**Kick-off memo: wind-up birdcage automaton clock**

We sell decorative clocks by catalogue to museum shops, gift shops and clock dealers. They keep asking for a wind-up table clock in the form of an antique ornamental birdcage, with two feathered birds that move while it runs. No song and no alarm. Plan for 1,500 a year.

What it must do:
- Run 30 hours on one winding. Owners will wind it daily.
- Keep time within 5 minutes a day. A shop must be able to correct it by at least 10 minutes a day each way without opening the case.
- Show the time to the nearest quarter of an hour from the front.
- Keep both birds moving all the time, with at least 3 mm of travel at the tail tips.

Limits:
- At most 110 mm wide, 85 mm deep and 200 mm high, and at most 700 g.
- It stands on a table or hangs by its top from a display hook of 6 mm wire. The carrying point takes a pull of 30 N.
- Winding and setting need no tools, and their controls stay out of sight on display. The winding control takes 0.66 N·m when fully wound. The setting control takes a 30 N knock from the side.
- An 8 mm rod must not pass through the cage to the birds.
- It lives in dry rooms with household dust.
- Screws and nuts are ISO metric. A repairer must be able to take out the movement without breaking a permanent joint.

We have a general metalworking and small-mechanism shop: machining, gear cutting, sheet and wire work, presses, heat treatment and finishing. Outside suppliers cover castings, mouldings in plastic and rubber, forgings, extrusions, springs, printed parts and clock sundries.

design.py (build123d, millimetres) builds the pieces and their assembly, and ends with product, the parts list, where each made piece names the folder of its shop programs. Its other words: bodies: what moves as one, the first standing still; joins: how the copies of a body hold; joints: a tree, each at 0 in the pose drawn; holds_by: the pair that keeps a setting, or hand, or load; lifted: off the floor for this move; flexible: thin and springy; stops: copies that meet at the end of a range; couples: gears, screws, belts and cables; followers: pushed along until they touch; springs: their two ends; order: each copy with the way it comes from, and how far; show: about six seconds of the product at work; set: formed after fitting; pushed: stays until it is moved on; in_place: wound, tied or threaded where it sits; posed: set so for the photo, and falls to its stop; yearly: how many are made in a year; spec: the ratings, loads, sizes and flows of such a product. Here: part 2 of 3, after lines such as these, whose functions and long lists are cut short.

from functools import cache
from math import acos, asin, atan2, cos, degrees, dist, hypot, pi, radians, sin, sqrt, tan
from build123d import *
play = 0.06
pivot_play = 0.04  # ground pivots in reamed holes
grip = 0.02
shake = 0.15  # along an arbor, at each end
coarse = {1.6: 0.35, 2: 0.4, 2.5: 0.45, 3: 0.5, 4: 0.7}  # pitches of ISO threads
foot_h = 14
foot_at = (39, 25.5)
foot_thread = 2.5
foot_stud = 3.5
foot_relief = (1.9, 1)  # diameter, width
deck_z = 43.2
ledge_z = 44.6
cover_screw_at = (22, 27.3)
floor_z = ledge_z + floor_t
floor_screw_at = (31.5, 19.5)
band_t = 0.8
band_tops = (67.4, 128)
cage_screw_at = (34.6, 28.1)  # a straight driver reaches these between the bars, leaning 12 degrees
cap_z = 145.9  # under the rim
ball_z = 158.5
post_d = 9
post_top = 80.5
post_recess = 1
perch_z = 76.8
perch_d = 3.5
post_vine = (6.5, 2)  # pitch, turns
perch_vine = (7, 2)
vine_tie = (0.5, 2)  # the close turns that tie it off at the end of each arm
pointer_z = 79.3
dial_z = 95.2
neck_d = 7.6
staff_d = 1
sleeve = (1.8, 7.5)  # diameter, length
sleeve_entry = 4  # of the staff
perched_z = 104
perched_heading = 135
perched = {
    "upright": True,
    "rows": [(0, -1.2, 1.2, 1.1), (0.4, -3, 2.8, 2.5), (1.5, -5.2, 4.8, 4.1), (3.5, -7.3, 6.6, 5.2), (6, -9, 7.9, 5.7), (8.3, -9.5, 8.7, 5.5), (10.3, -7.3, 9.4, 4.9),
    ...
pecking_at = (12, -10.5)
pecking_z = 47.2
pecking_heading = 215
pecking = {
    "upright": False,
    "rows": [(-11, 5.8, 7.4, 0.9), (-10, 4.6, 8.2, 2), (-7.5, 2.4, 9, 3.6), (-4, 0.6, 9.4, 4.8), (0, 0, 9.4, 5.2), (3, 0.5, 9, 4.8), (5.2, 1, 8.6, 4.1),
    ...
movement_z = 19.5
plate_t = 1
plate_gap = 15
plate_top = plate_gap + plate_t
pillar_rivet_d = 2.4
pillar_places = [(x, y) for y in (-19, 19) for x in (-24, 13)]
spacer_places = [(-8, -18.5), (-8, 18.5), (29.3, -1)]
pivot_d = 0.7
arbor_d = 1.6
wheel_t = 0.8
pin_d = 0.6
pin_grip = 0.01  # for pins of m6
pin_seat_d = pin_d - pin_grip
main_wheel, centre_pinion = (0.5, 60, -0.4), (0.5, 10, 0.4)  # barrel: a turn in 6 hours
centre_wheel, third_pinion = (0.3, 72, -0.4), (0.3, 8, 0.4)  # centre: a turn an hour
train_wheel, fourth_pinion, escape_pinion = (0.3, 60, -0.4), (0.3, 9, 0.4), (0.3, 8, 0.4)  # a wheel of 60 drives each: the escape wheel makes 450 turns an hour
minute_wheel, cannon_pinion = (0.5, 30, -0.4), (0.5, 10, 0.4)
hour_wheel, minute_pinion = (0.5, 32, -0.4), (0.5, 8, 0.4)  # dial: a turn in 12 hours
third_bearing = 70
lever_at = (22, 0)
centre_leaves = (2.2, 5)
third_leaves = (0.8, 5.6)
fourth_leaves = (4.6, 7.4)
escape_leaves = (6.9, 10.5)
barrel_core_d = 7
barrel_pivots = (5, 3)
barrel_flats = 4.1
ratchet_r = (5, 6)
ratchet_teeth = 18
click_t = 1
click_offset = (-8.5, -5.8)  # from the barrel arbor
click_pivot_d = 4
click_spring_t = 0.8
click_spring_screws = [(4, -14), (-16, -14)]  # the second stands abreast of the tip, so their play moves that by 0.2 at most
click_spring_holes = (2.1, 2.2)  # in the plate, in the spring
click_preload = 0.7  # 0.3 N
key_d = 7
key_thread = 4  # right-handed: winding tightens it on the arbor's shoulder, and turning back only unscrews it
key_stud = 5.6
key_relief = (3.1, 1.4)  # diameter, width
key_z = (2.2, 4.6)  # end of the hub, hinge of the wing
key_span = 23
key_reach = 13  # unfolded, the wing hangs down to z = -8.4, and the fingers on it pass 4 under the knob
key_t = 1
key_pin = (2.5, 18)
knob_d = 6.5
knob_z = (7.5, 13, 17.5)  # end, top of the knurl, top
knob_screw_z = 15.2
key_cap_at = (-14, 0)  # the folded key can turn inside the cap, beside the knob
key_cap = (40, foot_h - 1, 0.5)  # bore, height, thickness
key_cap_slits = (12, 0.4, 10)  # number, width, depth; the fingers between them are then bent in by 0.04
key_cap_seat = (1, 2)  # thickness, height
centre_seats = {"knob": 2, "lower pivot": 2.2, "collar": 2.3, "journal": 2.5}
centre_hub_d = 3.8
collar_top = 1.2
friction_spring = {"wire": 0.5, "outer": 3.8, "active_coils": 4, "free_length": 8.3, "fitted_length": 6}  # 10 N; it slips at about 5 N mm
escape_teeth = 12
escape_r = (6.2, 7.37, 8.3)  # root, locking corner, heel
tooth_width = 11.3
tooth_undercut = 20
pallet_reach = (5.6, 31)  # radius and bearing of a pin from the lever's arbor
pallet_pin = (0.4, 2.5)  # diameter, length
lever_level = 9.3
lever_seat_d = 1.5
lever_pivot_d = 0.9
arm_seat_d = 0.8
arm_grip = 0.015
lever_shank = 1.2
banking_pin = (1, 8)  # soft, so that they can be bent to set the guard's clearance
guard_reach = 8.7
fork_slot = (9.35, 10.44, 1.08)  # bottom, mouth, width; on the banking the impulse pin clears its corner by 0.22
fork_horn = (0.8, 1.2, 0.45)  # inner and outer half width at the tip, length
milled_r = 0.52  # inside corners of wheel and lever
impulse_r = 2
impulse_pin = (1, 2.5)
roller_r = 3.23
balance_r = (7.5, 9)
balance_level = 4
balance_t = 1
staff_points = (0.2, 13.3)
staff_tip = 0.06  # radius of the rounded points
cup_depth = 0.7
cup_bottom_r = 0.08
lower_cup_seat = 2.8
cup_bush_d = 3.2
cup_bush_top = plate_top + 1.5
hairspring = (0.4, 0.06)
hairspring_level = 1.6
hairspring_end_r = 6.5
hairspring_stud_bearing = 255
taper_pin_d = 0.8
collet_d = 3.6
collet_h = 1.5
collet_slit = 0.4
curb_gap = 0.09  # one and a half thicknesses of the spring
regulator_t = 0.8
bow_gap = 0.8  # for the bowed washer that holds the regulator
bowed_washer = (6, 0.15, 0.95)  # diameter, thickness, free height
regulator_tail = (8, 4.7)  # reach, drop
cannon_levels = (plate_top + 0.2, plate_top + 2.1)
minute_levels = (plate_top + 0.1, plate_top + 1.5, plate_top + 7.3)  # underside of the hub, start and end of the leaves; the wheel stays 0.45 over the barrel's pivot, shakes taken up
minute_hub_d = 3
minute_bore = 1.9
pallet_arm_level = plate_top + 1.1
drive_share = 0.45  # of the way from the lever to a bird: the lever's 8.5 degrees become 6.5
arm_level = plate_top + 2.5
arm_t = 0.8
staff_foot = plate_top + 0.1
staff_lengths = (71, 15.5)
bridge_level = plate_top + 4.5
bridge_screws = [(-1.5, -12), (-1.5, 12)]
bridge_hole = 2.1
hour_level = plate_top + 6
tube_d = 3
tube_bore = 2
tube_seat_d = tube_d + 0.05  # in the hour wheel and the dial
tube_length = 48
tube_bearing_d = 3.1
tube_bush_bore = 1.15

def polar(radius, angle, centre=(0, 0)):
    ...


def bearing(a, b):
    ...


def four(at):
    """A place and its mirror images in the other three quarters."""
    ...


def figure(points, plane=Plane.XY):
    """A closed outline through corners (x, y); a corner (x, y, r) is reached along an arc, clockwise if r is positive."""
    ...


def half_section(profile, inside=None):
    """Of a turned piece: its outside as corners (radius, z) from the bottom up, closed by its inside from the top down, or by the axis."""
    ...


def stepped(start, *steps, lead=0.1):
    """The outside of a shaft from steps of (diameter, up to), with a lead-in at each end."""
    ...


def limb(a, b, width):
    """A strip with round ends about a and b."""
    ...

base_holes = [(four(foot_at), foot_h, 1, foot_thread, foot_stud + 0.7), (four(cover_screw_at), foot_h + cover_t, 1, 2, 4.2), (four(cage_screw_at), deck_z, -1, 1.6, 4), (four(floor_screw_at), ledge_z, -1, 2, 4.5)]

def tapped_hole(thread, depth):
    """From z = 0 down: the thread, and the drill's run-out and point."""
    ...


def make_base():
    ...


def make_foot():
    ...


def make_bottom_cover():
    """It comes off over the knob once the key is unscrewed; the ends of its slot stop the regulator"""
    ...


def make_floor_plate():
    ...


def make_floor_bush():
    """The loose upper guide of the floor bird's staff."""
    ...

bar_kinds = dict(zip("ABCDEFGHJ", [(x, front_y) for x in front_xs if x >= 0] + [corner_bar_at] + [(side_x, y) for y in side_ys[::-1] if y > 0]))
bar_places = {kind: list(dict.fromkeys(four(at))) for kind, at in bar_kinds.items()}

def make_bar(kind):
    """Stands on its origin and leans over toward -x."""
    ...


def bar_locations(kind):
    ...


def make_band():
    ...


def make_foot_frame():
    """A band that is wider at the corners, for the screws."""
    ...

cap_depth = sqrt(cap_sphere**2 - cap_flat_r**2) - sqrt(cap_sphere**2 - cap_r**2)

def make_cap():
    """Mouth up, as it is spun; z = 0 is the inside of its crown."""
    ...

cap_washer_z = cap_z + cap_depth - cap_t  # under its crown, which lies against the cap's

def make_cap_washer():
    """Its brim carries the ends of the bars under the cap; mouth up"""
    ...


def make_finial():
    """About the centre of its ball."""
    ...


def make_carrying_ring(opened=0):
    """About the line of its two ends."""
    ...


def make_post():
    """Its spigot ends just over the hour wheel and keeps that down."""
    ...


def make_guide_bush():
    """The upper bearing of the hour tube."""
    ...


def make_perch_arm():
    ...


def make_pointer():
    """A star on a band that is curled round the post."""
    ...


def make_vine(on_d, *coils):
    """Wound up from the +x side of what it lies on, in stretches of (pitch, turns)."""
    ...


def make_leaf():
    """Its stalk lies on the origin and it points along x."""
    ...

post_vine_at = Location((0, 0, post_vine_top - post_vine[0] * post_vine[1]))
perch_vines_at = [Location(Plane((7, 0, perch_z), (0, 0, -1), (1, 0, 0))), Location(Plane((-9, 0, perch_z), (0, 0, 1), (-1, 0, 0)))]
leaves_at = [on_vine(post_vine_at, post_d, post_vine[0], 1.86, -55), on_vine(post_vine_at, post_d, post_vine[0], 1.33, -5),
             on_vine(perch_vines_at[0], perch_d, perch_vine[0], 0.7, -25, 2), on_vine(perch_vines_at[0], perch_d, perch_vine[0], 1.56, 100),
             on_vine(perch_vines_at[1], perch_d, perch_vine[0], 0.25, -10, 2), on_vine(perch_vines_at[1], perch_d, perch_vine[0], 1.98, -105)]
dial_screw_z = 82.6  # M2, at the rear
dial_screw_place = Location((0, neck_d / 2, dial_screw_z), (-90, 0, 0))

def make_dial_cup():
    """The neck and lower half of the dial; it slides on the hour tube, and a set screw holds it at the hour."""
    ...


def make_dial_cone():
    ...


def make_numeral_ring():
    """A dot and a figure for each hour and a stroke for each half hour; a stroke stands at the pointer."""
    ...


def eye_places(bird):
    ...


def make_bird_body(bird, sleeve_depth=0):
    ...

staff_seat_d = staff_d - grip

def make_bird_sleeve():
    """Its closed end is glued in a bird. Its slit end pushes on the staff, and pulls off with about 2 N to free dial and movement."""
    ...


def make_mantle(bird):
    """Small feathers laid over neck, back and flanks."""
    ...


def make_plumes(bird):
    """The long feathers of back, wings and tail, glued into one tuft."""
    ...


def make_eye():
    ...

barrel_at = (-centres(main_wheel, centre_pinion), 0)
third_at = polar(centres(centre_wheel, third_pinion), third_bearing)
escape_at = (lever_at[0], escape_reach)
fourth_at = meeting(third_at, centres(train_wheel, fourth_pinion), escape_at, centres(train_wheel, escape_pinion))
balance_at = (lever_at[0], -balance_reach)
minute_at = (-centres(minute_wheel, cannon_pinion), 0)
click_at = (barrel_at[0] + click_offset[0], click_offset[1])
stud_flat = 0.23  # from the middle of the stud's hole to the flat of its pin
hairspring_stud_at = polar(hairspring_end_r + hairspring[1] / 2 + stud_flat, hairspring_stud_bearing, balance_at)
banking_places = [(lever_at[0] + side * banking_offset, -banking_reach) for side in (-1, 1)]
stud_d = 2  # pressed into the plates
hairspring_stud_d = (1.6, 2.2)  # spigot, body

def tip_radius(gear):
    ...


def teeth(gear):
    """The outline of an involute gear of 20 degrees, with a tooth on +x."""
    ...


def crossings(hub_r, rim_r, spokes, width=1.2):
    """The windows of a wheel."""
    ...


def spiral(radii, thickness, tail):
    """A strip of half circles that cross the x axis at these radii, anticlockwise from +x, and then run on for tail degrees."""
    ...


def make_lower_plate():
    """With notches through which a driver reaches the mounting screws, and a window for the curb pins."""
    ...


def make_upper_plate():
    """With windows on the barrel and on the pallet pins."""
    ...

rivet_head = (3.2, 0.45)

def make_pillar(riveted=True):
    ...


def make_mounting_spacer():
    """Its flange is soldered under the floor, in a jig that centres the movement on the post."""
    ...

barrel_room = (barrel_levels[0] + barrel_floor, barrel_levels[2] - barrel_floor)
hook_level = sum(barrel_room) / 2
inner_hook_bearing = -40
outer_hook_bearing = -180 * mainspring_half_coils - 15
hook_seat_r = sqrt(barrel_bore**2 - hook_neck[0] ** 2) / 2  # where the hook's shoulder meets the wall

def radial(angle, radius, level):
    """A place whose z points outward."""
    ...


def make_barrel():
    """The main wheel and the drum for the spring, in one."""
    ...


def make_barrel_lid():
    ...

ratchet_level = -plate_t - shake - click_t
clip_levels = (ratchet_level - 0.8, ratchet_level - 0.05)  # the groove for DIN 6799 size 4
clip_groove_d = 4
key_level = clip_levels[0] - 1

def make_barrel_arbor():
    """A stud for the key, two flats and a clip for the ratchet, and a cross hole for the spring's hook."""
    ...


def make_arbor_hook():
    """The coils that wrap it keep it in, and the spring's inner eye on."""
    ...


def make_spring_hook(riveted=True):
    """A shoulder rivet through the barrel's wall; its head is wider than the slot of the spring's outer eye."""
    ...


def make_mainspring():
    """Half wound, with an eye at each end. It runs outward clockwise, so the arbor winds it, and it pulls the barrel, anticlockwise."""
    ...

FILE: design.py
ratchet_pitch = 360 / ratchet_teeth


def make_ratchet():
    """Winds anticlockwise; the face of a tooth stands on -y."""
    corners = [polar(r, 270 + k * ratchet_pitch + ahead) for k in range(ratchet_teeth) for r, ahead in ((ratchet_r[0], 0), (ratchet_r[1], 0), (ratchet_r[1], 2.5), (ratchet_r[0], ratchet_pitch - 2.5))]
    with BuildPart() as ratchet:
        with BuildSketch():
            Circle(barrel_pivots[0] / 2 + 0.08)
            Rectangle(6, barrel_flats + 0.16, mode=Mode.INTERSECT)
        eye = extrude(amount=click_t, mode=Mode.PRIVATE)
        with BuildSketch():
            Polygon(*corners, align=None)
        extrude(amount=click_t)
        add(eye, mode=Mode.SUBTRACT)
    return ratchet.part


click_boss_r = 3.2
click_back = -2  # where its spring presses


def make_click():
    """About its stud; the nose butts on a ratchet tooth."""
    nose_x, root = -click_offset[0] - 0.02, -click_offset[1] - ratchet_r[0]
    with BuildPart() as click:
        with BuildSketch():
            add(figure([(0, click_back), (nose_x - 0.6, click_back), (nose_x, click_back + 0.6, -0.6), (nose_x, root - 0.02), (nose_x - 0.2, root - 0.02), (nose_x - 1.9, root - 0.95), (0, 1.2)]))
            Circle(click_boss_r)
            Circle(click_pivot_d / 2, mode=Mode.SUBTRACT)
        extrude(amount=click_t, dir=(0, 0, 1))
    return click.part


def click_stud_profile(riveted=True):
    d = pillar_rivet_d - 0.04
    end = [(d, 0), rivet_head] if riveted else [(d, rivet_head[1] * (rivet_head[0] / d) ** 2)]
    return stepped(ratchet_level - 0.9, (click_pivot_d + 1.4, ratchet_level - 0.1), (click_pivot_d - 0.2, -plate_t), *end)


def make_click_stud(riveted=True):
    """A shoulder rivet: the lower plate is clamped between its wide journal and its rivet head."""
    with BuildPart() as stud:
        revolve(half_section(click_stud_profile(riveted)), Axis.Z)
    return stud.part


click_leaf = 0.5
click_tip_r = 1
click_spring_root = (click_spring_screws[0][0], -9.6)
click_spring_tip = (click_at[0] + 6.5, click_at[1] + click_back - click_tip_r + click_preload)  # drawn into the click by its preload


def make_click_spring():
    """A long foot, and a leaf that runs back beside it."""
    with BuildPart() as spring:
        with BuildSketch():
            add([limb(click_spring_screws[0], end, 2.4) for end in (click_spring_screws[1], click_spring_root)])
            add(limb(click_spring_root, (click_spring_tip[0], click_spring_tip[1] - click_tip_r + 0.3), click_leaf))
            with Locations(click_spring_tip):
                Circle(click_tip_r)
            with Locations(*click_spring_screws):
                Circle(2.2)
                Circle(click_spring_holes[1] / 2, mode=Mode.SUBTRACT)
        extrude(amount=click_spring_t)
    return spring.part


key_top = movement_z + key_level
key_nose = 1.2  # the chamfer round which the wing folds
key_hub_profile = [(key_d / 2 - key_nose, key_z[0]), (key_d / 2, key_z[0] + key_nose), (key_d / 2, key_top - 0.3), (key_d / 2 - 0.3, key_top)]
key_tapped = key_stud + 1.1
key_pin_seat = key_pin[0] - grip
key_notch = key_d / 2 + 0.1
knuckle_r = key_pin[0] / 2 - grip  # curled tight on the pin, so that the wing stays folded
knuckle_curl = 290


def make_key_hub():
    """Screws on the barrel arbor; the wing's pin is pressed through its nose."""
    with BuildPart() as hub:
        revolve(half_section(key_hub_profile), Axis.Z)
        with Locations((0, 0, key_top)):
            add(tapped_hole(key_thread, key_tapped), mode=Mode.SUBTRACT)
        with Locations(radial(90, 0, key_z[1])):
            Hole(key_pin_seat / 2)
    return hub.part


def key_wing_plan(tabs=0):
    """Flat, toward -x from the hinge, with two tabs that run on past it."""
    lobe = 5
    lobes = [(lobe - key_reach, side * (key_span / 2 - lobe)) for side in (-1, 1)]
    with BuildSketch() as plan:
        add(limb(*lobes, 2 * lobe))
        with Locations((tabs, 0)):
            Rectangle(tabs + lobe, key_pin[1], align=(Align.MAX, Align.CENTER))
            Rectangle(tabs + key_notch, 2 * key_notch, align=(Align.MAX, Align.CENTER), mode=Mode.SUBTRACT)
        with Locations(*lobes):
            Circle(1.5, mode=Mode.SUBTRACT)
    return plan.sketch


def make_key_wing():
    """Folded, about its hinge; a knuckle on each side of the hub."""
    with BuildPart() as wing:
        with BuildSketch(Plane.XY.offset(knuckle_r)):
            add(key_wing_plan())
        extrude(amount=key_t)
        revolve(wing.faces().group_by(Axis.X)[-1], Axis.Y, knuckle_curl)
    return wing.part


def make_key_cap():
    """Mouth up. It hides key and knob; its fingers spring on the seat under the bottom cover."""
    bore, height, t = key_cap
    r = bore / 2
    count, slit, depth = key_cap_slits
    with BuildPart() as cap:
        revolve(half_section([(r - t, 0), (r + t, 2 * t, -2 * t), (r + t, height)], [(r, height), (r, 2 * t), (r - t, t, t), (0, t), (0, 0)]), Axis.Z)
        with Locations((0, 0, height)), PolarLocations(r + t / 2, count):
            Box(2 * t, slit, 2 * depth, mode=Mode.SUBTRACT)
    return cap.part


def make_key_cap_seat():
    """A ring of tube, soldered under the bottom cover."""
    with BuildPart() as seat:
        revolve(half_section(stepped(0, (key_cap[0] + grip, key_cap_seat[1]), lead=0.3)), Axis.Z)
        Hole(key_cap[0] / 2 - key_cap_seat[0])
    return seat.part


# ---------------------------------------------------------------- movement: train

knob_level = knob_z[2] - movement_z
spring_top = centre_leaves[1] + friction_spring["fitted_length"]
minute_arbor_profile = stepped(knob_level - 4.5, (centre_seats["knob"] - pivot_play, knob_level), (centre_seats["lower pivot"] - play, shake), (centre_seats["collar"] + grip, collar_top - 0.05),
                               (centre_seats["journal"] - play, spring_top), (4, plate_gap - shake), (centre_seats["journal"] - play, cannon_levels[0]), (centre_seats["collar"] + grip, cannon_levels[1]))
foot_hole = staff_d + 0.1
socket_point = staff_foot - 0.12


def foot_socket(top):
    """The drilled cup in which a bird's staff stands."""
    with BuildPart() as socket:
        revolve(half_section([(0, socket_point), (foot_hole / 2, socket_point + 0.3 * foot_hole), (foot_hole / 2, top)]), Axis.Z)
    return socket.part


def make_minute_arbor():
    """Knob below, cannon pinion above; the upper bird's staff stands in its end."""
    with BuildPart() as arbor:
        revolve(half_section(minute_arbor_profile), Axis.Z)
        add(foot_socket(cannon_levels[1]), mode=Mode.SUBTRACT)
    return arbor.part


collar_profile = stepped(shake, (4, collar_top))


def make_friction_collar():
    with BuildPart() as collar:
        revolve(half_section(collar_profile), Axis.Z)
        Hole(centre_seats["collar"] / 2)
    return collar.part


def make_friction_spring():
    with BuildPart() as spring:
        with BuildSketch():
            Circle(friction_spring["outer"] / 2)
            Circle(friction_spring["outer"] / 2 - friction_spring["wire"], mode=Mode.SUBTRACT)
        extrude(amount=friction_spring["fitted_length"])
    return spring.part


stake_lip = 0.15


def hub_steps(d, bore, end, leaves, staked):
    """The seat of a wheel under a pinion's leaves, as arguments of stepped; its end is staked over the wheel."""
    seat = leaves[0] - wheel_t
    if staked:
        return [end, (d + 2 * stake_lip, seat), (d + grip, leaves[0])]
    return [seat - (seat - end) * ((d + 2 * stake_lip) ** 2 - bore**2) / (d**2 - bore**2), (d + grip, leaves[0])]


def make_pinion(gear, leaves, bore, hub=None):
    with BuildPart() as pinion:
        extrude(teeth(gear).moved(Pos(0, 0, leaves[0])), leaves[1] - leaves[0], dir=(0, 0, 1))
        if hub:
            revolve(half_section(stepped(*hub[:-1], (hub[-1][0], leaves[0] + 0.2))), Axis.Z)
        with Locations((0, 0, leaves[1])):
            Hole(bore / 2)
    return pinion.part


def centre_hub(staked):
    return hub_steps(centre_hub_d, centre_seats["journal"], collar_top, centre_leaves, staked)


def make_centre_pinion(staked=True):
    return make_pinion(centre_pinion, centre_leaves, centre_seats["journal"], centre_hub(staked))


def train_arbor_profile(gear, leaves, across=None):
    """Pivot, shoulder, leaves, the seat of the wheel, shank and pivot."""
    return stepped(-plate_t, (pivot_d - pivot_play, shake), (arbor_d, leaves[0]), (across or 2 * tip_radius(gear), leaves[1]), (arbor_d + grip, leaves[1] + wheel_t + 0.2),
                   (arbor_d - play, plate_gap - shake), (pivot_d - pivot_play, plate_top))


def make_train_arbor(gear, leaves):
    with BuildPart() as arbor:
        revolve(half_section(train_arbor_profile(gear, leaves, arbor_d + 0.1)), Axis.Z)
        extrude(teeth(gear).moved(Pos(0, 0, leaves[0])), leaves[1] - leaves[0], dir=(0, 0, 1))
    return arbor.part


def wheel_windows(gear, bore):
    return crossings(bore / 2 + 1.5, tip_radius(gear) - 2.25 * gear[0] - 1.3, 4)


def make_wheel(gear, bore, thickness=wheel_t):
    with BuildPart() as wheel:
        with BuildSketch():
            add(teeth(gear))
            add(wheel_windows(gear, bore), mode=Mode.SUBTRACT)
            Circle(bore / 2, mode=Mode.SUBTRACT)
        extrude(amount=thickness, dir=(0, 0, 1))
    return wheel.part


knob_profile = stepped(knob_z[0], (knob_d, knob_z[2]), lead=0.3)
knob_hole = 5.5
knob_screw_place = radial(0, knob_d / 2, knob_screw_z)


def make_setting_knob():
    """Its end is knurled. A set screw holds it, so that it comes off before the lower plate."""
    with BuildPart() as knob:
        revolve(half_section(knob_profile), Axis.Z)
        with Locations((0, 0, knob_z[2])):
            Hole(centre_seats["knob"] / 2, knob_hole)
        with Locations(knob_screw_place):
            Hole(2 / 2, knob_d / 2)
    return knob.part


# ---------------------------------------------------------------- movement: escapement

escape_pitch = 360 / escape_teeth
escape_turn = -3.9
pallet_pins = [polar(pallet_reach[0], angle) for angle in (180 - pallet_reach[1], pallet_reach[1])]
guard_pin = (0, -guard_reach)


def escape_outline():
    """Turns anticlockwise. Each tooth has an undercut locking face, a sloping top that gives the impulse, and a radial back."""
    root, corner, heel = escape_r
    foot = tooth_undercut - degrees(asin(corner / root * sin(radians(tooth_undercut))))
    tooth = ((root, -tooth_width), (heel, -tooth_width), (corner, 0), (root, foot))
    with BuildSketch() as outline:
        Polygon(*[polar(r, k * escape_pitch + angle) for k in range(escape_teeth) for r, angle in tooth], align=None)
        fillet([v for v in outline.vertices() if hypot(v.X, v.Y) < root + 0.01], milled_r)
    return outline.sketch


def escape_windows():
    return crossings(2.2, escape_r[0] - 1, 3)


def make_escape_wheel():
    with BuildPart() as wheel:
        with BuildSketch():
            add(escape_outline())
            add(escape_windows(), mode=Mode.SUBTRACT)
            Circle(arbor_d / 2, mode=Mode.SUBTRACT)
        extrude(amount=wheel_t)
    return wheel.part


lever_holes = [([(0, 0)], lever_seat_d), (pallet_pins, pallet_pin[0] - pin_grip), ([guard_pin], pin_seat_d)]
lever_hub_r = 1.8


def lever_outline():
    """Two pallet arms toward +y; shank and fork toward -y."""
    (bottom, mouth, slot), (inner, outer, horn) = fork_slot, fork_horn
    waist = -7.4
    half = [(lever_shank / 2, 0), (lever_shank / 2, waist), (outer, -9), (outer, -mouth - horn), (inner, -mouth - horn), (slot / 2, -mouth), (slot / 2, -bottom - slot / 2)]
    other = [(-x, y) for x, y in half[::-1]]
    with BuildSketch() as outline:
        add(figure(half + [(*other[0], -slot / 2)] + other[1:]))
        add([limb((0, 0), pin, 1.4) for pin in pallet_pins])
        Circle(lever_hub_r)
        fillet([v for v in outline.vertices() if abs(v.Y - waist) < 0.01 or abs(hypot(v.X, v.Y) - lever_hub_r) < 0.01 and abs(v.Y) > 0.01], milled_r)
    return outline.sketch


def make_pallet_lever():
    """Fork, horns and banking flanks are milled from the reamed holes."""
    with BuildPart() as lever:
        with BuildSketch():
            add(lever_outline())
            for places, d in lever_holes:
                with Locations(*places):
                    Circle(d / 2, mode=Mode.SUBTRACT)
        extrude(amount=wheel_t, dir=(0, 0, 1))
    return lever.part


lever_arbor_profile = stepped(-plate_t, (pivot_d - pivot_play, shake), (1.1, 1.5), (2, lever_level), (lever_seat_d + grip, lever_level + wheel_t - 0.1), (1.2, plate_gap - shake),
                              (lever_pivot_d - pivot_play, pallet_arm_level), (arm_seat_d + arm_grip, pallet_arm_level + arm_t + 0.2))


def make_lever_arbor():
    """Slender where it passes the escape wheel; it runs on through the upper plate, for the arm that works the birds."""
    with BuildPart() as arbor:
        revolve(half_section(lever_arbor_profile), Axis.Z)
    return arbor.part


roller_level = escape_leaves[1]
roller_h = 1.6
roller_bore = 1.4
collet_bore = 1.5
point_length = 1.1
point_flank = polar(staff_tip, -33, (0, staff_tip))  # where the rounding meets the cone
balance_staff_profile = [(0, staff_points[0]), (point_flank[0], staff_points[0] + point_flank[1], -staff_tip),
                         *stepped(staff_points[0] + point_length, (collet_bore + grip, balance_level - 0.2), (arbor_d + grip, balance_level + balance_t), (2.6, 7.6), (1.7, roller_level),
                                  (roller_bore + grip, staff_points[1] - point_length), lead=0)[1:-1],
                         (point_flank[0], staff_points[1] - point_flank[1]), (0, staff_points[1], -staff_tip)]


def make_balance_staff():
    """Both points are rounded and polished after hardening."""
    with BuildPart() as staff:
        revolve(half_section(balance_staff_profile), Axis.Z)
    return staff.part


def make_balance_wheel():
    with BuildPart() as wheel:
        with BuildSketch():
            Circle(balance_r[1])
            add(crossings(2, balance_r[0], 3, 1), mode=Mode.SUBTRACT)
            Circle(arbor_d / 2, mode=Mode.SUBTRACT)
        extrude(amount=balance_t)
    return wheel.part


roller_profile = stepped(0, (2 * roller_r, wheel_t), (2.8, roller_h))
roller_flat = 2.8


def make_roller():
    """It lies over the fork. Its rim keeps the guard pin back with 0.1 to spare, except at the passing flat by the impulse pin."""
    with BuildPart() as roller:
        revolve(half_section(roller_profile), Axis.Z)
        Hole(roller_bore / 2)
        with Locations((0, roller_flat)):
            Box(2 * roller_r, 2, 2 * roller_h, align=(Align.CENTER, Align.MIN, Align.CENTER), mode=Mode.SUBTRACT)
        with Locations((0, impulse_r)):
            Hole((impulse_pin[0] - pin_grip) / 2)
    return roller.part


regulator_level = -plate_t - regulator_t
regulator_bore = 3.2
cup_mouths = (staff_points[0] + cup_depth, staff_points[1] + 0.03 - cup_depth)
lower_cup_profile = stepped(regulator_level - bow_gap - 1, (6, regulator_level - bow_gap), (regulator_bore - play, -plate_t), (lower_cup_seat + grip, cup_mouths[0]))
cup_screw_top = cup_bush_top + 3
cup_screw_profile = stepped(cup_mouths[1], (2, cup_screw_top))
cup_screw_flats = (1.2, 1)  # across, long
cup_flank = polar(cup_bottom_r, -45, (0, cup_bottom_r - cup_depth))  # where the round bottom meets the cone of 90 degrees
cup_mouth_r = cup_flank[0] - cup_flank[1]
lower_cup_hollow = [(cup_mouth_r, cup_mouths[0]), (cup_flank[0], cup_mouths[0] + cup_flank[1]), (0, cup_mouths[0] - cup_depth, cup_bottom_r)]
cup_screw_hollow = [(0, cup_mouths[1] + cup_depth), (cup_flank[0], cup_mouths[1] - cup_flank[1], cup_bottom_r), (cup_mouth_r, cup_mouths[1])]


def make_lower_cup():
    """Its hollow is lapped and polished after hardening; its head presses the bowed washer on the regulator."""
    with BuildPart() as cup:
        revolve(half_section(lower_cup_profile, lower_cup_hollow + [(0, lower_cup_profile[0][1])]), Axis.Z)
    return cup.part


def cup_bush_profile(staked=True):
    d, lip, high = cup_bush_d + grip, cup_bush_d + 0.5, 0.3
    start = [plate_gap - high, (lip, plate_gap)] if staked else [plate_gap - high * (lip**2 - 2**2) / (d**2 - 2**2)]
    return stepped(*start, (d, plate_top), (5, cup_bush_top))


def make_cup_bush(staked=True):
    """Centred by a tight fit, staked in the upper plate, and tapped M2 right through."""
    with BuildPart() as bush:
        revolve(half_section(cup_bush_profile(staked)), Axis.Z)
        with Locations((0, 0, cup_bush_top)):
            Hole(2 / 2)
    return bush.part


def make_cup_screw():
    """M2; it sets the balance's end shake. Its hollow is lapped and polished after hardening."""
    with BuildPart() as screw:
        revolve(half_section(cup_screw_profile, [(0, cup_screw_top)] + cup_screw_hollow), Axis.Z)
        with Locations(*[(0, side * (cup_screw_flats[0] / 2 + 1), cup_screw_top) for side in (-1, 1)]):
            Box(3, 2, 2 * cup_screw_flats[1], mode=Mode.SUBTRACT)
    return screw.part


hairspring_half_coils = 15
hairspring_pitch = 0.36
hairspring_tail = 115  # degrees of its outer curve, up to the stud
hairspring_spare = 30  # and beyond it: drawing 1 mm through the stud gains 4 minutes a day
hairspring_turn = hairspring_stud_bearing - hairspring_tail - 180 * (hairspring_half_coils + 1)
pinning_level = hairspring_level + hairspring[0] / 2
collet_flat = sqrt(taper_pin_d**2 - hairspring[0] ** 2) / 2 - hairspring[1]  # from the middle of the collet's hole to the flat of its pin
collet_pin_length = 1
stud_pin_length = 4
collet_profile = stepped(-collet_h / 2, (collet_d, collet_h / 2))
hairspring_stud_profile = stepped(-plate_t, (hairspring_stud_d[0] + grip, 0), (hairspring_stud_d[1], pinning_level + 0.95))


def make_hairspring():
    """A tongue for the collet, eight coils, and an outer curve that runs between the curb pins and through the stud."""
    width, t = hairspring
    radii = [collet_d / 2 + t + hairspring_pitch / 2 * k for k in range(hairspring_half_coils + 1)] + [hairspring_end_r]
    with BuildPart() as spring:
        with BuildSketch():
            add(spiral(radii, t, hairspring_tail + hairspring_spare))
            with Locations((radii[0], collet_flat)):
                Rectangle(4 * t, taper_pin_d / 2, align=(Align.CENTER, Align.MAX), mode=Mode.SUBTRACT)
                Rectangle(collet_pin_length, t, align=(Align.MAX, Align.MIN))
        extrude(amount=width, dir=(0, 0, 1))
    return spring.part


def make_hairspring_collet():
    """Slit, and only friction-tight on the staff: a blade in the slit turns it to set the beat. The spring's tongue is pinned in its cross hole."""
    with BuildPart() as collet:
        revolve(half_section(collet_profile), Axis.Z)
        Hole(collet_bore / 2)
        Box(collet_slit, collet_d, collet_h, align=(Align.CENTER, Align.MIN, Align.CENTER), mode=Mode.SUBTRACT)
        with Locations(radial(0, collet_d / 2, 0)):
            Hole(taper_pin_d / 2, collet_d / 2)
    return collet.part


def make_hairspring_stud():
    """A taper pin wedges the spring in its cross hole; with the pin drawn, the spring is let out, taken up or unthreaded."""
    with BuildPart() as stud:
        revolve(half_section(hairspring_stud_profile), Axis.Z)
        with Locations(radial(0, 0, pinning_level)):
            Hole(taper_pin_d / 2)
    return stud.part


def make_taper_pin(length, flat):
    """1 in 100, about its middle, thick end up; its flat, toward +x, bears on the hairspring."""
    with BuildPart() as pin:
        Cone((taper_pin_d + grip - length / 200) / 2, (taper_pin_d + grip + length / 200) / 2, length)
        split(bisect_by=Plane.YZ.offset(flat), keep=Keep.BOTTOM)
    return pin.part


curb_pins = [polar(hairspring_end_r + side * (curb_gap + pin_d) / 2, 180 + side * 2.7) for side in (-1, 1)]  # staggered, for a web between their holes
regulator_bend_r = 0.8
regulator_tab = 2


def regulator_plan(tail):
    """Flat, with the tail along +x."""
    with BuildSketch() as plan:
        Circle(3.5)
        add(limb((0, 0), (-hairspring_end_r, 0), 3.2))
        with Locations((tail / 2, 0)):
            Rectangle(tail, regulator_tab)
        Circle(regulator_bore / 2, mode=Mode.SUBTRACT)
        with Locations(*curb_pins):
            Circle(pin_seat_d / 2, mode=Mode.SUBTRACT)
    return plan.sketch


def make_regulator():
    """Its tail is bent down through the bottom cover."""
    reach, drop = regulator_tail
    r, x = regulator_bend_r, reach - regulator_bend_r - regulator_t
    with BuildPart() as regulator:
        extrude(regulator_plan(x), regulator_t)
        tab = [(x, 0), (x + r, -r, r), (x + r, -drop), (reach, -drop), (reach, -r), (x, regulator_t, -r - regulator_t)]
        extrude(figure(tab, Plane.XZ), regulator_tab / 2, both=True)
    return regulator.part


# ---------------------------------------------------------------- motion work and the birds' linkage


def make_cannon_pinion():
    return make_pinion(cannon_pinion, cannon_levels, centre_seats["collar"])


def minute_hub(staked):
    return hub_steps(minute_hub_d, minute_bore, minute_levels[0], minute_levels[1:], staked)


def make_minute_pinion(staked=True):
    return make_pinion(minute_pinion, minute_levels[1:], minute_bore, minute_hub(staked))


minute_stud_profile = stepped(plate_gap, (1.5 + grip, plate_top), (minute_bore - 0.12, minute_levels[2] + 0.1), (3, minute_levels[2] + 0.8))


def make_minute_stud():
    with BuildPart() as stud:
        revolve(half_section(minute_stud_profile), Axis.Z)
    return stud.part


tube_level = bridge_level - 0.1
tube_top = tube_level + tube_length


def make_hour_tube():
    with BuildPart() as tube:
        with BuildSketch():
            Circle(tube_d / 2)
            Circle(tube_bore / 2, mode=Mode.SUBTRACT)
        extrude(amount=tube_length)
    return tube.part


tube_bush_profile = stepped(-6.5, (tube_bore - 0.06, 0), (tube_d - 0.1, 0.6))


def make_tube_bush():
    """The loose upper guide of the upper bird's staff; it also backs the tube under the dial's set screw."""
    with BuildPart() as bush:
        revolve(half_section(tube_bush_profile), Axis.Z)
        Hole(tube_bush_bore / 2)
    return bush.part


def make_bridge():
    """Carries the hour tube, and keeps both bird staffs down."""
    with BuildPart() as bridge:
        with BuildSketch():
            add(limb(*bridge_screws, 5))
            add(limb((0, 0), pecking_at, 4.6))
            Circle(4.5)
            with Locations(*bridge_screws):
                Circle(bridge_hole / 2, mode=Mode.SUBTRACT)
            Circle(tube_bearing_d / 2, mode=Mode.SUBTRACT)
            with Locations(pecking_at):
                Circle((staff_d + 0.6) / 2, mode=Mode.SUBTRACT)
        extrude(amount=plate_t)
    return bridge.part


bridge_thread = 3.6


def bridge_spacer_profile(riveted=True):
    d = pillar_rivet_d - 0.04
    start = [plate_gap - rivet_head[1], (rivet_head[0], plate_gap)] if riveted else [plate_gap - rivet_head[1] * (rivet_head[0] / d) ** 2]
    return stepped(*start, (d, plate_top), (4, bridge_level))


def make_bridge_spacer(riveted=True):
    """Riveted in the upper plate, and tapped M2."""
    with BuildPart() as spacer:
        revolve(half_section(bridge_spacer_profile(riveted)), Axis.Z)
        with Locations((0, 0, bridge_level)):
            add(tapped_hole(2, bridge_thread), mode=Mode.SUBTRACT)
    return spacer.part


staff_cup_profile = stepped(plate_gap, (stud_d + grip, plate_top), (3.2, cannon_levels[1]))


def make_staff_cup():
    with BuildPart() as cup:
        revolve(half_section(staff_cup_profile), Axis.Z)
        add(foot_socket(cannon_levels[1]), mode=Mode.SUBTRACT)
    return cup.part


staff_point = 0.3


def make_staff(length):
    with BuildPart() as staff:
        revolve(half_section(stepped(0, (staff_d, length), lead=staff_point)), Axis.Z)
    return staff.part


bird_places = [(0, 0), pecking_at]
drive_pins = [polar(drive_share * dist(lever_at, at), bearing(lever_at, at)) for at in bird_places]
fork_reaches = [(1 - drive_share) * dist(lever_at, at) for at in bird_places]


def make_pallet_arm():
    """A pin on each limb works the fork of one bird."""
    with BuildPart() as arm:
        with BuildSketch():
            add([limb(pin, (0, 0), 1.8) for pin in drive_pins])
            Circle(1.8)
            Circle(arm_seat_d / 2, mode=Mode.SUBTRACT)
            with Locations(*drive_pins):
                Circle(pin_seat_d / 2, mode=Mode.SUBTRACT)
        extrude(amount=arm_t)
    return arm.part


def make_bird_fork(reach):
    """Pressed on a bird's staff; its slot lies along +x."""
    with BuildPart() as arm:
        with BuildSketch():
            Circle(1.6)
            add(limb((0, 0), (reach - 2, 0), 1.4))
            with Locations((reach - 0.4, 0)):
                RectangleRounded(4, 2.4, 0.3)
            add(limb((reach - 0.6, 0), (reach + 3, 0), pin_d + 0.2), mode=Mode.SUBTRACT)
            Circle(staff_seat_d / 2, mode=Mode.SUBTRACT)
        extrude(amount=arm_t)
    return arm.part


# ---------------------------------------------------------------- standard parts


def make_screw(d, length):
    """ISO 7045."""
    head, height = 2 * d, {1.6: 1.3, 2: 1.6}[d]
    with BuildPart() as screw:
        revolve(half_section([(0.38 * d, -length), (d / 2, 0.12 * d - length), (d / 2, 0), (head / 2, 0), (head / 2, 0.4 * height), (0.3 * head, 0.96 * height, -0.4 * head), (0.15 * head, height)]), Axis.Z)
        with Locations((0, 0, height)):
            for turn in (0, 90):
                Box(d, d / 5, height, rotation=(0, 0, turn), mode=Mode.SUBTRACT)
    return screw.part


def make_nut(d):
    """ISO 4032."""
    flats, height = {2: (4, 1.6), 2.5: (5, 2), 3: (5.5, 2.4)}[d]
    with BuildPart() as nut:
        with BuildSketch():
            RegularPolygon(flats / 2, 6, major_radius=False)
            Circle(d / 2, mode=Mode.SUBTRACT)
        extrude(amount=height)
        revolve(half_section(stepped(0, (1.16 * flats, height), lead=0.08 * flats)), Axis.Z, mode=Mode.INTERSECT)
    return nut.part


def make_lock_nut():
    """ISO 10511, M3."""
    with BuildPart() as nut:
        add(make_nut(3))
        revolve(half_section([(2.6, 2), (2.6, 3.6), (2.2, 4)]), Axis.Z)
        Hole(3 / 2)
    return nut.part


def make_set_screw():
    """ISO 4026, M2 x 2."""
    with BuildPart() as screw:
        revolve(half_section([(0.75, -2), (1, -1.75), (1, 0)]), Axis.Z)
        with BuildSketch():
            RegularPolygon(0.9 / 2, 6, major_radius=False)
        extrude(amount=-0.8, mode=Mode.SUBTRACT)
    return screw.part


def make_e_clip():
    """DIN 6799, size 4; its mouth faces +x."""
    with BuildPart() as clip:
        with BuildSketch():
            Circle(9 / 2)
            Circle(clip_groove_d / 2, mode=Mode.SUBTRACT)
            Rectangle(5, 3.34, align=(Align.MIN, Align.CENTER), mode=Mode.SUBTRACT)
        extrude(amount=0.7)
    return clip.part


def make_washer():
    """ISO 7089, M3."""
    with BuildPart() as washer:
        with BuildSketch():
            Circle(7 / 2)
            Circle(3.2 / 2, mode=Mode.SUBTRACT)
        extrude(amount=0.5)
    return washer.part


def make_bowed_washer():
    """At its free height; its crest lies on z = 0."""
    d, t, height = bowed_washer
    rise = height - t
    radius = (d**2 / 4 + rise**2) / (2 * rise)
    with BuildPart() as washer:
        with BuildSketch(Plane.XZ):
            with Locations((0, radius + t)):
                Circle(radius + t)
                Circle(radius, mode=Mode.SUBTRACT)
        extrude(amount=d, both=True)
        Cylinder(d / 2, 2 * height + 1, mode=Mode.INTERSECT)
        Hole(regulator_bore / 2)
    return washer.part


def make_pin(d, length):
    """ISO 2338, or a hardened pin of that form."""
    with BuildPart() as pin:
        revolve(half_section(stepped(0, (d, length), lead=d / 10)), Axis.Z)
    return pin.part


# ---------------------------------------------------------------- assembly

FLIP = Rot(180, 0, 0)


def level(at, height=0, turn=0):
    """A place in the movement."""
    return Location((*at, movement_z + height), (0, 0, turn))


def in_mesh(at, wheel_at, pinion):
    """A pinion, with a gap toward its wheel."""
    return level(at, 0, bearing(at, wheel_at) + 180 / pinion[1])


centre = (0, 0)
perched_place = Location((0, 0, perched_z), (0, 0, perched_heading))
pecking_place = Location((*pecking_at, pecking_z), (0, 0, pecking_heading))
sleeve_zs = [movement_z + staff_foot + 0.01 + length - sleeve_entry for length in staff_lengths]
sleeve_depths = (sleeve_zs[0] + sleeve[1] - perched_z, sleeve_zs[1] + sleeve[1] - pecking_z)
stud_pin_way = [*polar(1, hairspring_stud_bearing + 90), 0]
collet_pin_way = [*polar(1, hairspring_turn), 0]
stud_pin_place = level(hairspring_stud_at, pinning_level, hairspring_stud_bearing + 90) * Location(Plane.YZ)
collet_pin_place = level(balance_at, pinning_level, hairspring_turn) * Location(Plane.YZ.offset((collet_d - collet_pin_length) / 2))

if __name__ == "__main__":
    foot, band, pillar, spacer, perch_arm, leaf, eye = make_foot(), make_band(), make_pillar(), make_mounting_spacer(), make_perch_arm(), make_leaf(), make_eye()
    bar = {kind: make_bar(kind) for kind in bar_kinds}
    perch_tendril, bridge_spacer, sixty = make_vine(perch_d, perch_vine, vine_tie), make_bridge_spacer(), make_wheel(train_wheel, arbor_d)
    screw_4, cage_screw, pillar_nut, small_nut, set_screw = make_screw(2, 4), make_screw(1.6, 4), make_nut(2.5), make_nut(2), make_set_screw()
    pallet, drive_pin, curb_pin, banking, bird_sleeve = make_pin(*pallet_pin), make_pin(pin_d, 3), make_pin(pin_d, 4), make_pin(*banking_pin), make_bird_sleeve()
    assembly = Compound(children=[
        Location((0, 0, 0)) * make_base(),  # Base-1
        *[Location(at) * foot for at in four(foot_at)],  # Foot
        Location((0, 0, foot_h)) * make_bottom_cover(),  # Bottom cover-1
        Location((*key_cap_at, foot_h - key_cap_seat[1])) * make_key_cap_seat(),  # Key cap seat-1
        Location((*key_cap_at, foot_h - key_cap[1])) * make_key_cap(),  # Key cap-1
        *[Location((*at, foot_h)) * FLIP * screw_4 for at in four(cover_screw_at)],  # Cover screw
        Location((0, 0, ledge_z)) * make_floor_plate(),  # Floor plate-1
        *[Location((*at, floor_z), (0, 0, 20)) * screw_4 for at in four(floor_screw_at)],  # Floor screw
        Location((*pecking_at, floor_z)) * make_floor_bush(),  # Floor bush-1
        Location((0, 0, deck_z)) * make_foot_frame(),  # Foot frame-1
        *[Location((*at, deck_z + band_t), (0, 0, 30)) * cage_screw for at in four(cage_screw_at)],  # Cage screw
        *[Location((0, 0, top - band_t)) * band for top in band_tops],  # Band

        *[place * bar["A"] for place in bar_locations("A")],  # Bar A
        *[place * bar["B"] for place in bar_locations("B")],  # Bar B
        *[place * bar["C"] for place in bar_locations("C")],  # Bar C
        *[place * bar["D"] for place in bar_locations("D")],  # Bar D
        *[place * bar["E"] for place in bar_locations("E")],  # Bar E
        *[place * bar["F"] for place in bar_locations("F")],  # Bar F
        *[place * bar["G"] for place in bar_locations("G")],  # Bar G
        *[place * bar["H"] for place in bar_locations("H")],  # Bar H
        *[place * bar["J"] for place in bar_locations("J")],  # Bar J
        Location((0, 0, cap_z + cap_depth)) * FLIP * make_cap(),  # Cap-1
        Location((0, 0, cap_washer_z)) * FLIP * make_cap_washer(),  # Cap washer-1
        Location((0, 0, cap_washer_z)) * FLIP * make_lock_nut(),  # Cap nut-1
        Location((0, 0, ball_z)) * make_finial(),  # Finial-1
        Location((0, 0, ball_z)) * make_carrying_ring(),  # Carrying ring-1
        Location((0, 0, floor_z)) * make_post(),  # Post-1
        Location((0, 0, post_top - post_recess)) * make_guide_bush(),  # Guide bush-1
        *[Location((side * post_d / 2, 0, perch_z), (0, side * 90, 0)) * perch_arm for side in (1, -1)],  # Perch arm
        Location((0, 0, pointer_z)) * make_pointer(),  # Pointer-1
        post_vine_at * make_vine(post_d, post_vine),  # Post vine-1
        *[place * perch_tendril for place in perch_vines_at],  # Perch vine
        *[place * leaf for place in leaves_at],  # Vine leaf
        Location((0, 0, 0)) * make_dial_cup(),  # Dial cup-1
        dial_screw_place * Pos(0, 0, 2 - (neck_d - tube_d) / 2) * set_screw,  # Dial screw-1
        Location((0, 0, 0)) * make_dial_cone(),  # Dial cone-1
        Location((0, 0, dial_z)) * make_numeral_ring(),  # Numeral ring-1
        perched_place * make_bird_body(perched, sleeve_depths[0]),  # Upper bird-1
        perched_place * make_mantle(perched),  # Upper bird mantle-1
        perched_place * make_plumes(perched),  # Upper bird plumes-1
        pecking_place * make_bird_body(pecking, sleeve_depths[1]),  # Floor bird-1
        pecking_place * make_mantle(pecking),  # Floor bird mantle-1
        pecking_place * make_plumes(pecking),  # Floor bird plumes-1
        *[place * Pos(at) * eye for place, bird in ((perched_place, perched), (pecking_place, pecking)) for at in eye_places(bird)],  # Eye
        *[Location((*at, z)) * bird_sleeve for at, z in zip(bird_places, sleeve_zs)],  # Bird sleeve
        level(centre, -plate_t) * make_lower_plate(),  # Lower plate-1
        level(centre, plate_gap) * make_upper_plate(),  # Upper plate-1
        *[level(at) * pillar for at in pillar_places],  # Pillar
        *[level(at, -plate_t) * FLIP * pillar_nut for at in pillar_places],  # Pillar nut
        *[level(at, plate_top) * spacer for at in spacer_places],  # Mounting spacer
        *[level(at, plate_gap) * FLIP * screw_4 for at in spacer_places],  # Mounting screw
        level(barrel_at) * make_barrel(),  # Barrel-1
        level(barrel_at, barrel_room[1]) * make_barrel_lid(),  # Barrel lid-1
        level(barrel_at) * make_barrel_arbor(),  # Barrel arbor-1
        level(barrel_at) * make_mainspring(),  # Mainspring-1
        level(barrel_at) * radial(inner_hook_bearing, barrel_core_d / 2, hook_level) * make_arbor_hook(),  # Arbor hook-1
        level(barrel_at) * radial(outer_hook_bearing, hook_seat_r, hook_level) * FLIP * make_spring_hook(),  # Spring hook-1
        level(barrel_at, clip_levels[1] - 0.7, 180) * make_e_clip(),  # Ratchet clip-1
        level(barrel_at, ratchet_level) * make_ratchet(),  # Ratchet-1
        level(click_at, ratchet_level) * make_click(),  # Click-1
        level(click_at) * make_click_stud(),  # Click stud-1
        level(centre, -plate_t - click_spring_t) * make_click_spring(),  # Click spring-1
        *[level(at, -plate_t - click_spring_t) * FLIP * screw_4 for at in click_spring_screws],  # Click screw
        *[level(at) * small_nut for at in click_spring_screws],  # Click nut
        Location(barrel_at) * make_key_hub(),  # Key hub-1
        Location((barrel_at[0], key_pin[1] / 2, key_z[1]), (90, 0, 0)) * make_pin(*key_pin),  # Key pin-1
        Location((*barrel_at, key_z[1])) * make_key_wing(),  # Key wing-1
        level(centre) * make_minute_arbor(),  # Minute arbor-1
        level(centre) * make_friction_collar(),  # Friction collar-1
        level(centre, centre_leaves[1]) * make_friction_spring(),  # Friction spring-1
        Location((0, 0, 0)) * make_setting_knob(),  # Setting knob-1
        knob_screw_place * Pos(0, 0, 2 - (knob_d - centre_seats["knob"] + pivot_play) / 2) * set_screw,  # Knob screw-1
        in_mesh(centre, barrel_at, centre_pinion) * make_centre_pinion(),  # Centre pinion-1
        level(centre, centre_leaves[0] - wheel_t, third_bearing) * make_wheel(centre_wheel, centre_hub_d),  # Centre wheel-1
        in_mesh(third_at, centre, third_pinion) * make_train_arbor(third_pinion, third_leaves),  # Third pinion-1
        in_mesh(fourth_at, third_at, fourth_pinion) * make_train_arbor(fourth_pinion, fourth_leaves),  # Fourth pinion-1
        in_mesh(escape_at, fourth_at, escape_pinion) * make_train_arbor(escape_pinion, escape_leaves),  # Escape pinion-1
        level(third_at, third_leaves[1], bearing(third_at, fourth_at)) * sixty,  # Train wheel-1
        level(fourth_at, fourth_leaves[1], bearing(fourth_at, escape_at)) * sixty,  # Train wheel-2
        level(escape_at, escape_leaves[1], escape_turn) * make_escape_wheel(),  # Escape wheel-1
        level(lever_at) * make_lever_arbor(),  # Lever arbor-1
        level(lever_at, lever_level) * make_pallet_lever(),  # Pallet lever-1
        *[level(lever_at, lever_level) * Pos(at) * pallet for at in pallet_pins],  # Pallet pin
        level(lever_at, lever_level) * Pos(guard_pin) * make_pin(pin_d, 2),  # Guard pin-1
        *[level(at, plate_top - banking_pin[1]) * banking for at in banking_places],  # Banking pin
        level(balance_at) * make_balance_staff(),  # Balance staff-1
        level(balance_at, balance_level, 90) * make_balance_wheel(),  # Balance wheel-1
        level(balance_at, roller_level) * make_roller(),  # Roller-1
        level(balance_at, lever_level - 0.2) * Pos(0, impulse_r) * make_pin(*impulse_pin),  # Impulse pin-1
        level(balance_at, hairspring_level, hairspring_turn) * make_hairspring(),  # Hairspring-1
        level(balance_at, pinning_level, hairspring_turn) * make_hairspring_collet(),  # Hairspring collet-1
        collet_pin_place * make_taper_pin(collet_pin_length, collet_flat),  # Collet pin-1
        level(hairspring_stud_at, 0, hairspring_stud_bearing + 90) * make_hairspring_stud(),  # Hairspring stud-1
        stud_pin_place * make_taper_pin(stud_pin_length, stud_flat),  # Stud pin-1
        level(balance_at) * make_lower_cup(),  # Lower cup-1
        level(balance_at) * make_cup_screw(),  # Cup screw-1
        level(balance_at) * make_cup_bush(),  # Cup bush-1
        level(balance_at, cup_bush_top) * small_nut,  # Cup nut-1
        level(balance_at, regulator_level) * make_regulator(),  # Regulator-1
        *[level(balance_at, regulator_level) * Pos(at) * curb_pin for at in curb_pins],  # Curb pin
        level(balance_at, regulator_level - bow_gap) * make_bowed_washer(),  # Bowed washer-1
        in_mesh(centre, minute_at, cannon_pinion) * make_cannon_pinion(),  # Cannon pinion-1
        in_mesh(minute_at, centre, minute_pinion) * make_minute_pinion(),  # Minute pinion-1
        level(minute_at, minute_levels[1] - wheel_t) * make_wheel(minute_wheel, minute_hub_d),  # Minute wheel-1
        level(minute_at) * make_minute_stud(),  # Minute stud-1
        level(centre, hour_level, 180) * make_wheel(hour_wheel, tube_seat_d, plate_t),  # Hour wheel-1
        level(centre, bridge_level + plate_t) * make_washer(),  # Hour washer-1
        level(centre, tube_level) * make_hour_tube(),  # Hour tube-1
        level(centre, tube_top) * make_tube_bush(),  # Tube bush-1
        level(centre, bridge_level) * make_bridge(),  # Bridge-1
        *[level(at) * bridge_spacer for at in bridge_screws],  # Bridge spacer
        *[level(at, bridge_level + plate_t) * screw_4 for at in bridge_screws],  # Bridge screw
        level(lever_at, pallet_arm_level) * make_pallet_arm(),  # Pallet arm-1
        *[level(lever_at, pallet_arm_level) * Pos(at) * drive_pin for at in drive_pins],  # Drive pin
        level(centre, staff_foot + 0.01) * make_staff(staff_lengths[0]),  # Upper staff-1
        level(centre, arm_level) * make_bird_fork(fork_reaches[0]),  # Upper fork-1
        level(pecking_at) * make_staff_cup(),  # Staff cup-1
        level(pecking_at, staff_foot + 0.01) * make_staff(staff_lengths[1]),  # Floor staff-1
        level(pecking_at, arm_level, bearing(pecking_at, lever_at)) * make_bird_fork(fork_reaches[1]),  # Floor fork-1
    ])


# ---------------------------------------------------------------- product

SHEET, BAR, STEEL, RIVET, LIGHT = "brass C260", "brass C360", "steel C45", "cold-heading steel C10C", "aluminium 6061-T6"
ANTIQUE, CAGE, DARK = "#96703f brass", "#a07e3e brass", "#43332b brass"
UP, DOWN = [0, 0, 1], [0, 0, -1]


def made(material, finish, *names, **more):
    return {name: {"folder": name.lower().replace(" ", "_"), "material": material, "finish": finish, **more} for name in names}


def thread(male, d, start, end, at=centre):
    return {"male": male, "d": d, "pitch": coarse[d], "from": [*at, start], "to": [*at, end]}


def copies(name, count):
    return [f"{name}-{k + 1}" for k in range(count)]


def point(at, height=0):
    return [*at, movement_z + height]


def upright(name, moves, at, height, on="frame", **more):
    """A hinge of the movement."""
    return {"name": name, "type": "hinge", "on": on, "moves": moves, "at": point(at, height), "axis": UP, **more}


def mesh(follows, drive, between, follower, driver):
    return {"follows": follows, "drive": drive, "ratio": -driver[1] / follower[1], "between": between}


def put(names, way=UP, travel=20, **more):
    return {"put": [names] if isinstance(names, str) else names, "from": way, "travel": travel, **more}


def group(name, first, *steps):
    return {"group": name, "steps": [{"put": [first]}, *steps]}


def bird_group(name, place, pipe, eyes):
    side = list(place.y_axis.direction)
    return group(name.lower(), f"{name}-1", put(pipe, DOWN), put(f"{name} mantle-1"), put(f"{name} plumes-1"), put(eyes[0], [-v for v in side], 5), put(eyes[1], side, 5))


bars = [name for kind, places in bar_places.items() for name in copies(f"Bar {kind}", len(places))]
leaf_hosts = ["Post vine-1", "Post vine-1", "Perch vine-1", "Perch vine-1", "Perch vine-2", "Perch vine-2"]
ring_fall = 125
# Folded against the hub, and down to the key cap; with the cap off the wing unfolds to 222, where the hub stops it again
key_fold = (-2, degrees(asin((key_z[1] - (foot_h - key_cap[1] + key_cap[2])) / hypot(key_reach, knuckle_r)) + atan2(knuckle_r, key_reach)))
bird_swing = 7

product = {
    "name": "Birdcage automaton clock",
    "yearly": 1500,
    "pieces": {
        **made("brass CC754S", "#735538 brass", "Base", threads=[thread(False, d, z, z + way * depth, at) for places, z, way, d, depth in base_holes for at in places]),
        **made(BAR, ANTIQUE, "Foot", threads=[thread(True, foot_thread, foot_h + foot_stud, foot_h + foot_relief[1])]),
        **made(BAR, ANTIQUE, "Finial"),
        **made(SHEET, ANTIQUE, "Floor plate", "Bottom cover", "Key cap", "Key cap seat"),
        **made(SHEET, ANTIQUE, "Carrying ring", set=True),
        **made(SHEET, "#7c6236 brass", "Foot frame", "Band", "Cap", "Cap washer"),
        **made(SHEET, CAGE, *[f"Bar {kind}" for kind in bar_kinds]),
        **made(BAR, DARK, "Post", "Perch arm", "Floor bush"),
        **made(SHEET, "#9c1c28 paint", "Pointer"),
        **made("copper", "copper", "Post vine", "Perch vine"),
        **made(SHEET, "#5f4636 brass", "Vine leaf"),
        **made(LIGHT, "#43332b anodised aluminium", "Dial cup", threads=[{"male": False, "d": 2, "pitch": coarse[2], "from": [0, neck_d / 2, dial_screw_z], "to": [0, tube_d / 2, dial_screw_z]}]),
        **made(LIGHT, "#43332b anodised aluminium", "Dial cone"),
        **made(LIGHT, "aluminium", "Pallet arm"),
        **made(LIGHT, "#77756c anodised aluminium", "Upper fork", "Floor fork"),
        **made("ABS", "#e6e2d8 plastic", "Numeral ring"),
        **made("foam", "#ecd9b0 foam", "Upper bird", "Floor bird"),
        "Upper bird mantle": {"bought": "dyed neck feathers, trimmed", "material": "feather", "finish": "#a67c58 felt", "grams": 0.05},
        "Upper bird plumes": {"bought": "dyed wing feathers, trimmed", "material": "feather", "finish": "#4e3424 felt", "grams": 0.08},
        "Floor bird mantle": {"bought": "dyed breast feathers, trimmed", "material": "feather", "finish": "#d2a274 felt", "grams": 0.05},
        "Floor bird plumes": {"bought": "dyed tail feathers, trimmed", "material": "feather", "finish": "#8d6240 felt", "grams": 0.08},
        "Eye": {"bought": "glass bead 2", "material": "glass", "finish": "black plastic", "grams": 0.01},
        **made(SHEET, "brass", "Lower plate", "Upper plate", "Bridge", "Centre wheel", "Train wheel", "Escape wheel", "Minute wheel", "Hour wheel", "Pallet lever", "Balance wheel",
               "Regulator", "Key wing", "Hour tube", "Hairspring collet", "Bird sleeve"),
        **made(SHEET, "brass", "Pillar", set=True),
        **made(SHEET, "brass", "Bridge spacer", set=True, threads=[thread(False, 2, bridge_level, bridge_level - bridge_thread)]),
        **made(SHEET, "brass", "Cup bush", set=True, threads=[thread(False, 2, cup_bush_top, cup_bush_profile()[0][1])]),
        **made(RIVET, "steel", "Centre pinion", "Minute pinion", "Click stud", "Spring hook", set=True),
        **made(BAR, "brass", "Mounting spacer", "Roller", "Barrel", "Barrel lid", "Friction collar", "Cannon pinion",
               "Guide bush", "Tube bush", "Staff cup", "Hairspring stud"),
        **made(BAR, "brass", "Setting knob", threads=[{"male": False, "d": 2, "pitch": coarse[2], "from": [knob_d / 2, 0, knob_screw_z], "to": [centre_seats["knob"] / 2, 0, knob_screw_z]}]),
        **made(BAR, "brass", "Key hub", threads=[thread(False, key_thread, key_top, key_top - key_tapped)]),
        **made(STEEL, "steel", "Barrel arbor", threads=[thread(True, key_thread, key_level - key_stud, key_level - key_relief[1])]),
        **made(STEEL, "steel", "Cup screw", threads=[thread(True, 2, cup_mouths[1], cup_screw_top)]),
        **made(STEEL, "steel", "Minute arbor", "Third pinion", "Fourth pinion", "Escape pinion", "Lever arbor", "Balance staff", "Lower cup",
               "Minute stud", "Arbor hook"),
        **made("stainless steel 304", "stainless steel", "Upper staff", "Floor staff"),
        **made("spring steel", "blackened steel", "Friction spring", "Ratchet", "Click"),
        **made("spring steel", "blackened steel", "Click spring", flexible=True),
        "Mainspring": {"bought": "clock mainspring 10 x 0.25 x 1000, hole ends", "material": "spring steel", "finish": "blackened steel", "grams": 19.6, "flexible": True},
        "Hairspring": {"bought": "clock hairspring 0.4 x 0.06, cut to length on its balance", "material": "phosphor bronze", "finish": "bronze", "grams": 0.04, "flexible": True},
        "Stud pin": {"bought": "clock taper pin 0.8 x 4, flatted", "material": "brass", "finish": "brass", "grams": 0.015},
        "Collet pin": {"bought": "clock taper pin 0.8 x 1, flatted", "material": "brass", "finish": "brass", "grams": 0.004},
        **{name: {"bought": "ISO7045 M2x4", "finish": "blackened steel"} for name in ("Floor screw", "Cover screw", "Mounting screw", "Click screw", "Bridge screw")},
        "Cage screw": {"bought": "ISO7045 M1.6x4", "finish": "blackened steel"},
        "Cap nut": {"bought": "ISO10511 M3", "finish": "brass"},
        "Pillar nut": {"bought": "ISO4032 M2.5"},
        **{name: {"bought": "ISO4032 M2"} for name in ("Cup nut", "Click nut")},
        "Bowed washer": {"bought": "bowed spring washer 3.2 x 6 x 0.15", "material": "spring steel", "finish": "blackened steel", "grams": 0.03, "flexible": True},
        "Hour washer": {"bought": "ISO7089 M3"},
        **{name: {"bought": f"hardened and polished dowel pin {size}, 60 HRC", "material": "bearing steel 100Cr6", "finish": "steel", "grams": grams}
           for name, size, grams in (("Pallet pin", "0.4 m6 x 2.5", 0.0025), ("Impulse pin", "1 m6 x 2.5", 0.015), ("Drive pin", "0.6 m6 x 3", 0.007))},
        "Guard pin": {"bought": "ISO2338 0.6x2"},  # it touches only after a knock
        "Curb pin": {"bought": "ISO2338 0.6x4"},
        "Banking pin": {"bought": "ISO2338 1x8"},
        "Key pin": {"bought": "ISO2338 2.5x18"},
        "Ratchet clip": {"bought": "DIN6799 4"},
        **{name: {"bought": "ISO4026 M2x2", "finish": "blackened steel"} for name in ("Dial screw", "Knob screw")},
    },
    "bodies": {
        "frame": ["Base-1"],
        "winding arbor": ["Barrel arbor-1", "Arbor hook-1", "Ratchet-1", "Ratchet clip-1", "Key hub-1", "Key pin-1"],
        "key wing": ["Key wing-1"],
        "click": ["Click-1"],
        "barrel": ["Barrel-1", "Barrel lid-1", "Spring hook-1"],
        "centre wheel": ["Centre pinion-1", "Centre wheel-1"],
        "minute arbor": ["Minute arbor-1", "Friction collar-1", "Friction spring-1", "Cannon pinion-1", "Setting knob-1", "Knob screw-1"],
        "third wheel": ["Third pinion-1", "Train wheel-1"],
        "fourth wheel": ["Fourth pinion-1", "Train wheel-2"],
        "escape wheel": ["Escape pinion-1", "Escape wheel-1"],
        "lever": ["Lever arbor-1", "Pallet lever-1", "Pallet pin-1", "Pallet pin-2", "Guard pin-1", "Pallet arm-1", "Drive pin-1", "Drive pin-2"],
        "balance": ["Balance staff-1", "Balance wheel-1", "Roller-1", "Impulse pin-1", "Hairspring collet-1", "Collet pin-1"],
        "regulator": ["Regulator-1", "Curb pin-1", "Curb pin-2"],
        "minute wheel": ["Minute pinion-1", "Minute wheel-1"],
        "dial": ["Hour tube-1", "Hour wheel-1", "Tube bush-1", "Dial cup-1", "Dial screw-1", "Dial cone-1", "Numeral ring-1"],
        "upper bird": ["Upper staff-1", "Upper fork-1", "Bird sleeve-1", "Upper bird-1", "Upper bird mantle-1", "Upper bird plumes-1", "Eye-1", "Eye-2"],
        "floor bird": ["Floor staff-1", "Floor fork-1", "Bird sleeve-2", "Floor bird-1", "Floor bird mantle-1", "Floor bird plumes-1", "Eye-3", "Eye-4"],
        "ring": ["Carrying ring-1"],
    },
    "joins": [
        # Soft solder
        *[[name, frame, "solder"] for name in bars for frame in ("Foot frame-1", "Band-1", "Band-2", "Cap washer-1")],
        *[[name, "Floor plate-1", "solder"] for name in ["Post-1", "Floor bush-1", *copies("Mounting spacer", 3)]],
        *[[name, "Post-1", "solder"] for name in copies("Perch arm", 2)],
        *[[name, host, "solder"] for name, host in zip(copies("Vine leaf", 6), leaf_hosts)],
        ["Tube bush-1", "Hour tube-1", "solder"], ["Hour wheel-1", "Hour tube-1", "solder"],
        ["Key cap seat-1", "Bottom cover-1", "solder"],
        # Wound wire, glue, staked lips and press fits
        ["Post vine-1", "Post-1", "tie"], ["Perch vine-1", "Perch arm-1", "tie"], ["Perch vine-2", "Perch arm-2", "tie"],
        ["Pointer-1", "Post-1", "glue"], ["Numeral ring-1", "Dial cup-1", "glue"],
        *[pair + ["glue"] for bird, pipe, eyes in (("Upper bird", "Bird sleeve-1", (1, 2)), ("Floor bird", "Bird sleeve-2", (3, 4)))
          for pair in ([f"{bird}-1", pipe], [f"{bird} mantle-1", f"{bird}-1"], [f"{bird} plumes-1", f"{bird} mantle-1"], *[[f"Eye-{k}", f"{bird}-1"] for k in eyes])],
        *[[name, "Upper plate-1", "stake"] for name in copies("Pillar", 4) + copies("Bridge spacer", 2) + ["Cup bush-1"]],
        ["Centre pinion-1", "Centre wheel-1", "stake"], ["Minute pinion-1", "Minute wheel-1", "stake"],
        ["Click stud-1", "Lower plate-1", "stake"], ["Spring hook-1", "Barrel-1", "stake"],
        *[[name, host, "press"] for host, names in {
            "Post-1": ["Guide bush-1"],
            "Upper plate-1": ["Banking pin-1", "Banking pin-2", "Minute stud-1", "Staff cup-1"],
            "Lower plate-1": ["Lower cup-1", "Hairspring stud-1"],
            "Hairspring stud-1": ["Stud pin-1"],
            "Hairspring collet-1": ["Collet pin-1"],
            "Barrel-1": ["Barrel lid-1"],
            "Barrel arbor-1": ["Arbor hook-1"],
            "Key hub-1": ["Key pin-1"],
            "Key cap seat-1": ["Key cap-1"],
            "Minute arbor-1": ["Friction collar-1", "Cannon pinion-1"],
            "Third pinion-1": ["Train wheel-1"],
            "Fourth pinion-1": ["Train wheel-2"],
            "Escape pinion-1": ["Escape wheel-1"],
            "Lever arbor-1": ["Pallet lever-1", "Pallet arm-1"],
            "Pallet lever-1": ["Pallet pin-1", "Pallet pin-2", "Guard pin-1"],
            "Pallet arm-1": ["Drive pin-1", "Drive pin-2"],
            "Balance staff-1": ["Balance wheel-1", "Roller-1", "Hairspring collet-1"],
            "Roller-1": ["Impulse pin-1"],
            "Regulator-1": ["Curb pin-1", "Curb pin-2"],
            "Dial cup-1": ["Dial cone-1"],
            "Upper staff-1": ["Upper fork-1", "Bird sleeve-1"],
            "Floor staff-1": ["Floor fork-1", "Bird sleeve-2"],
        }.items() for name in names],
    ],
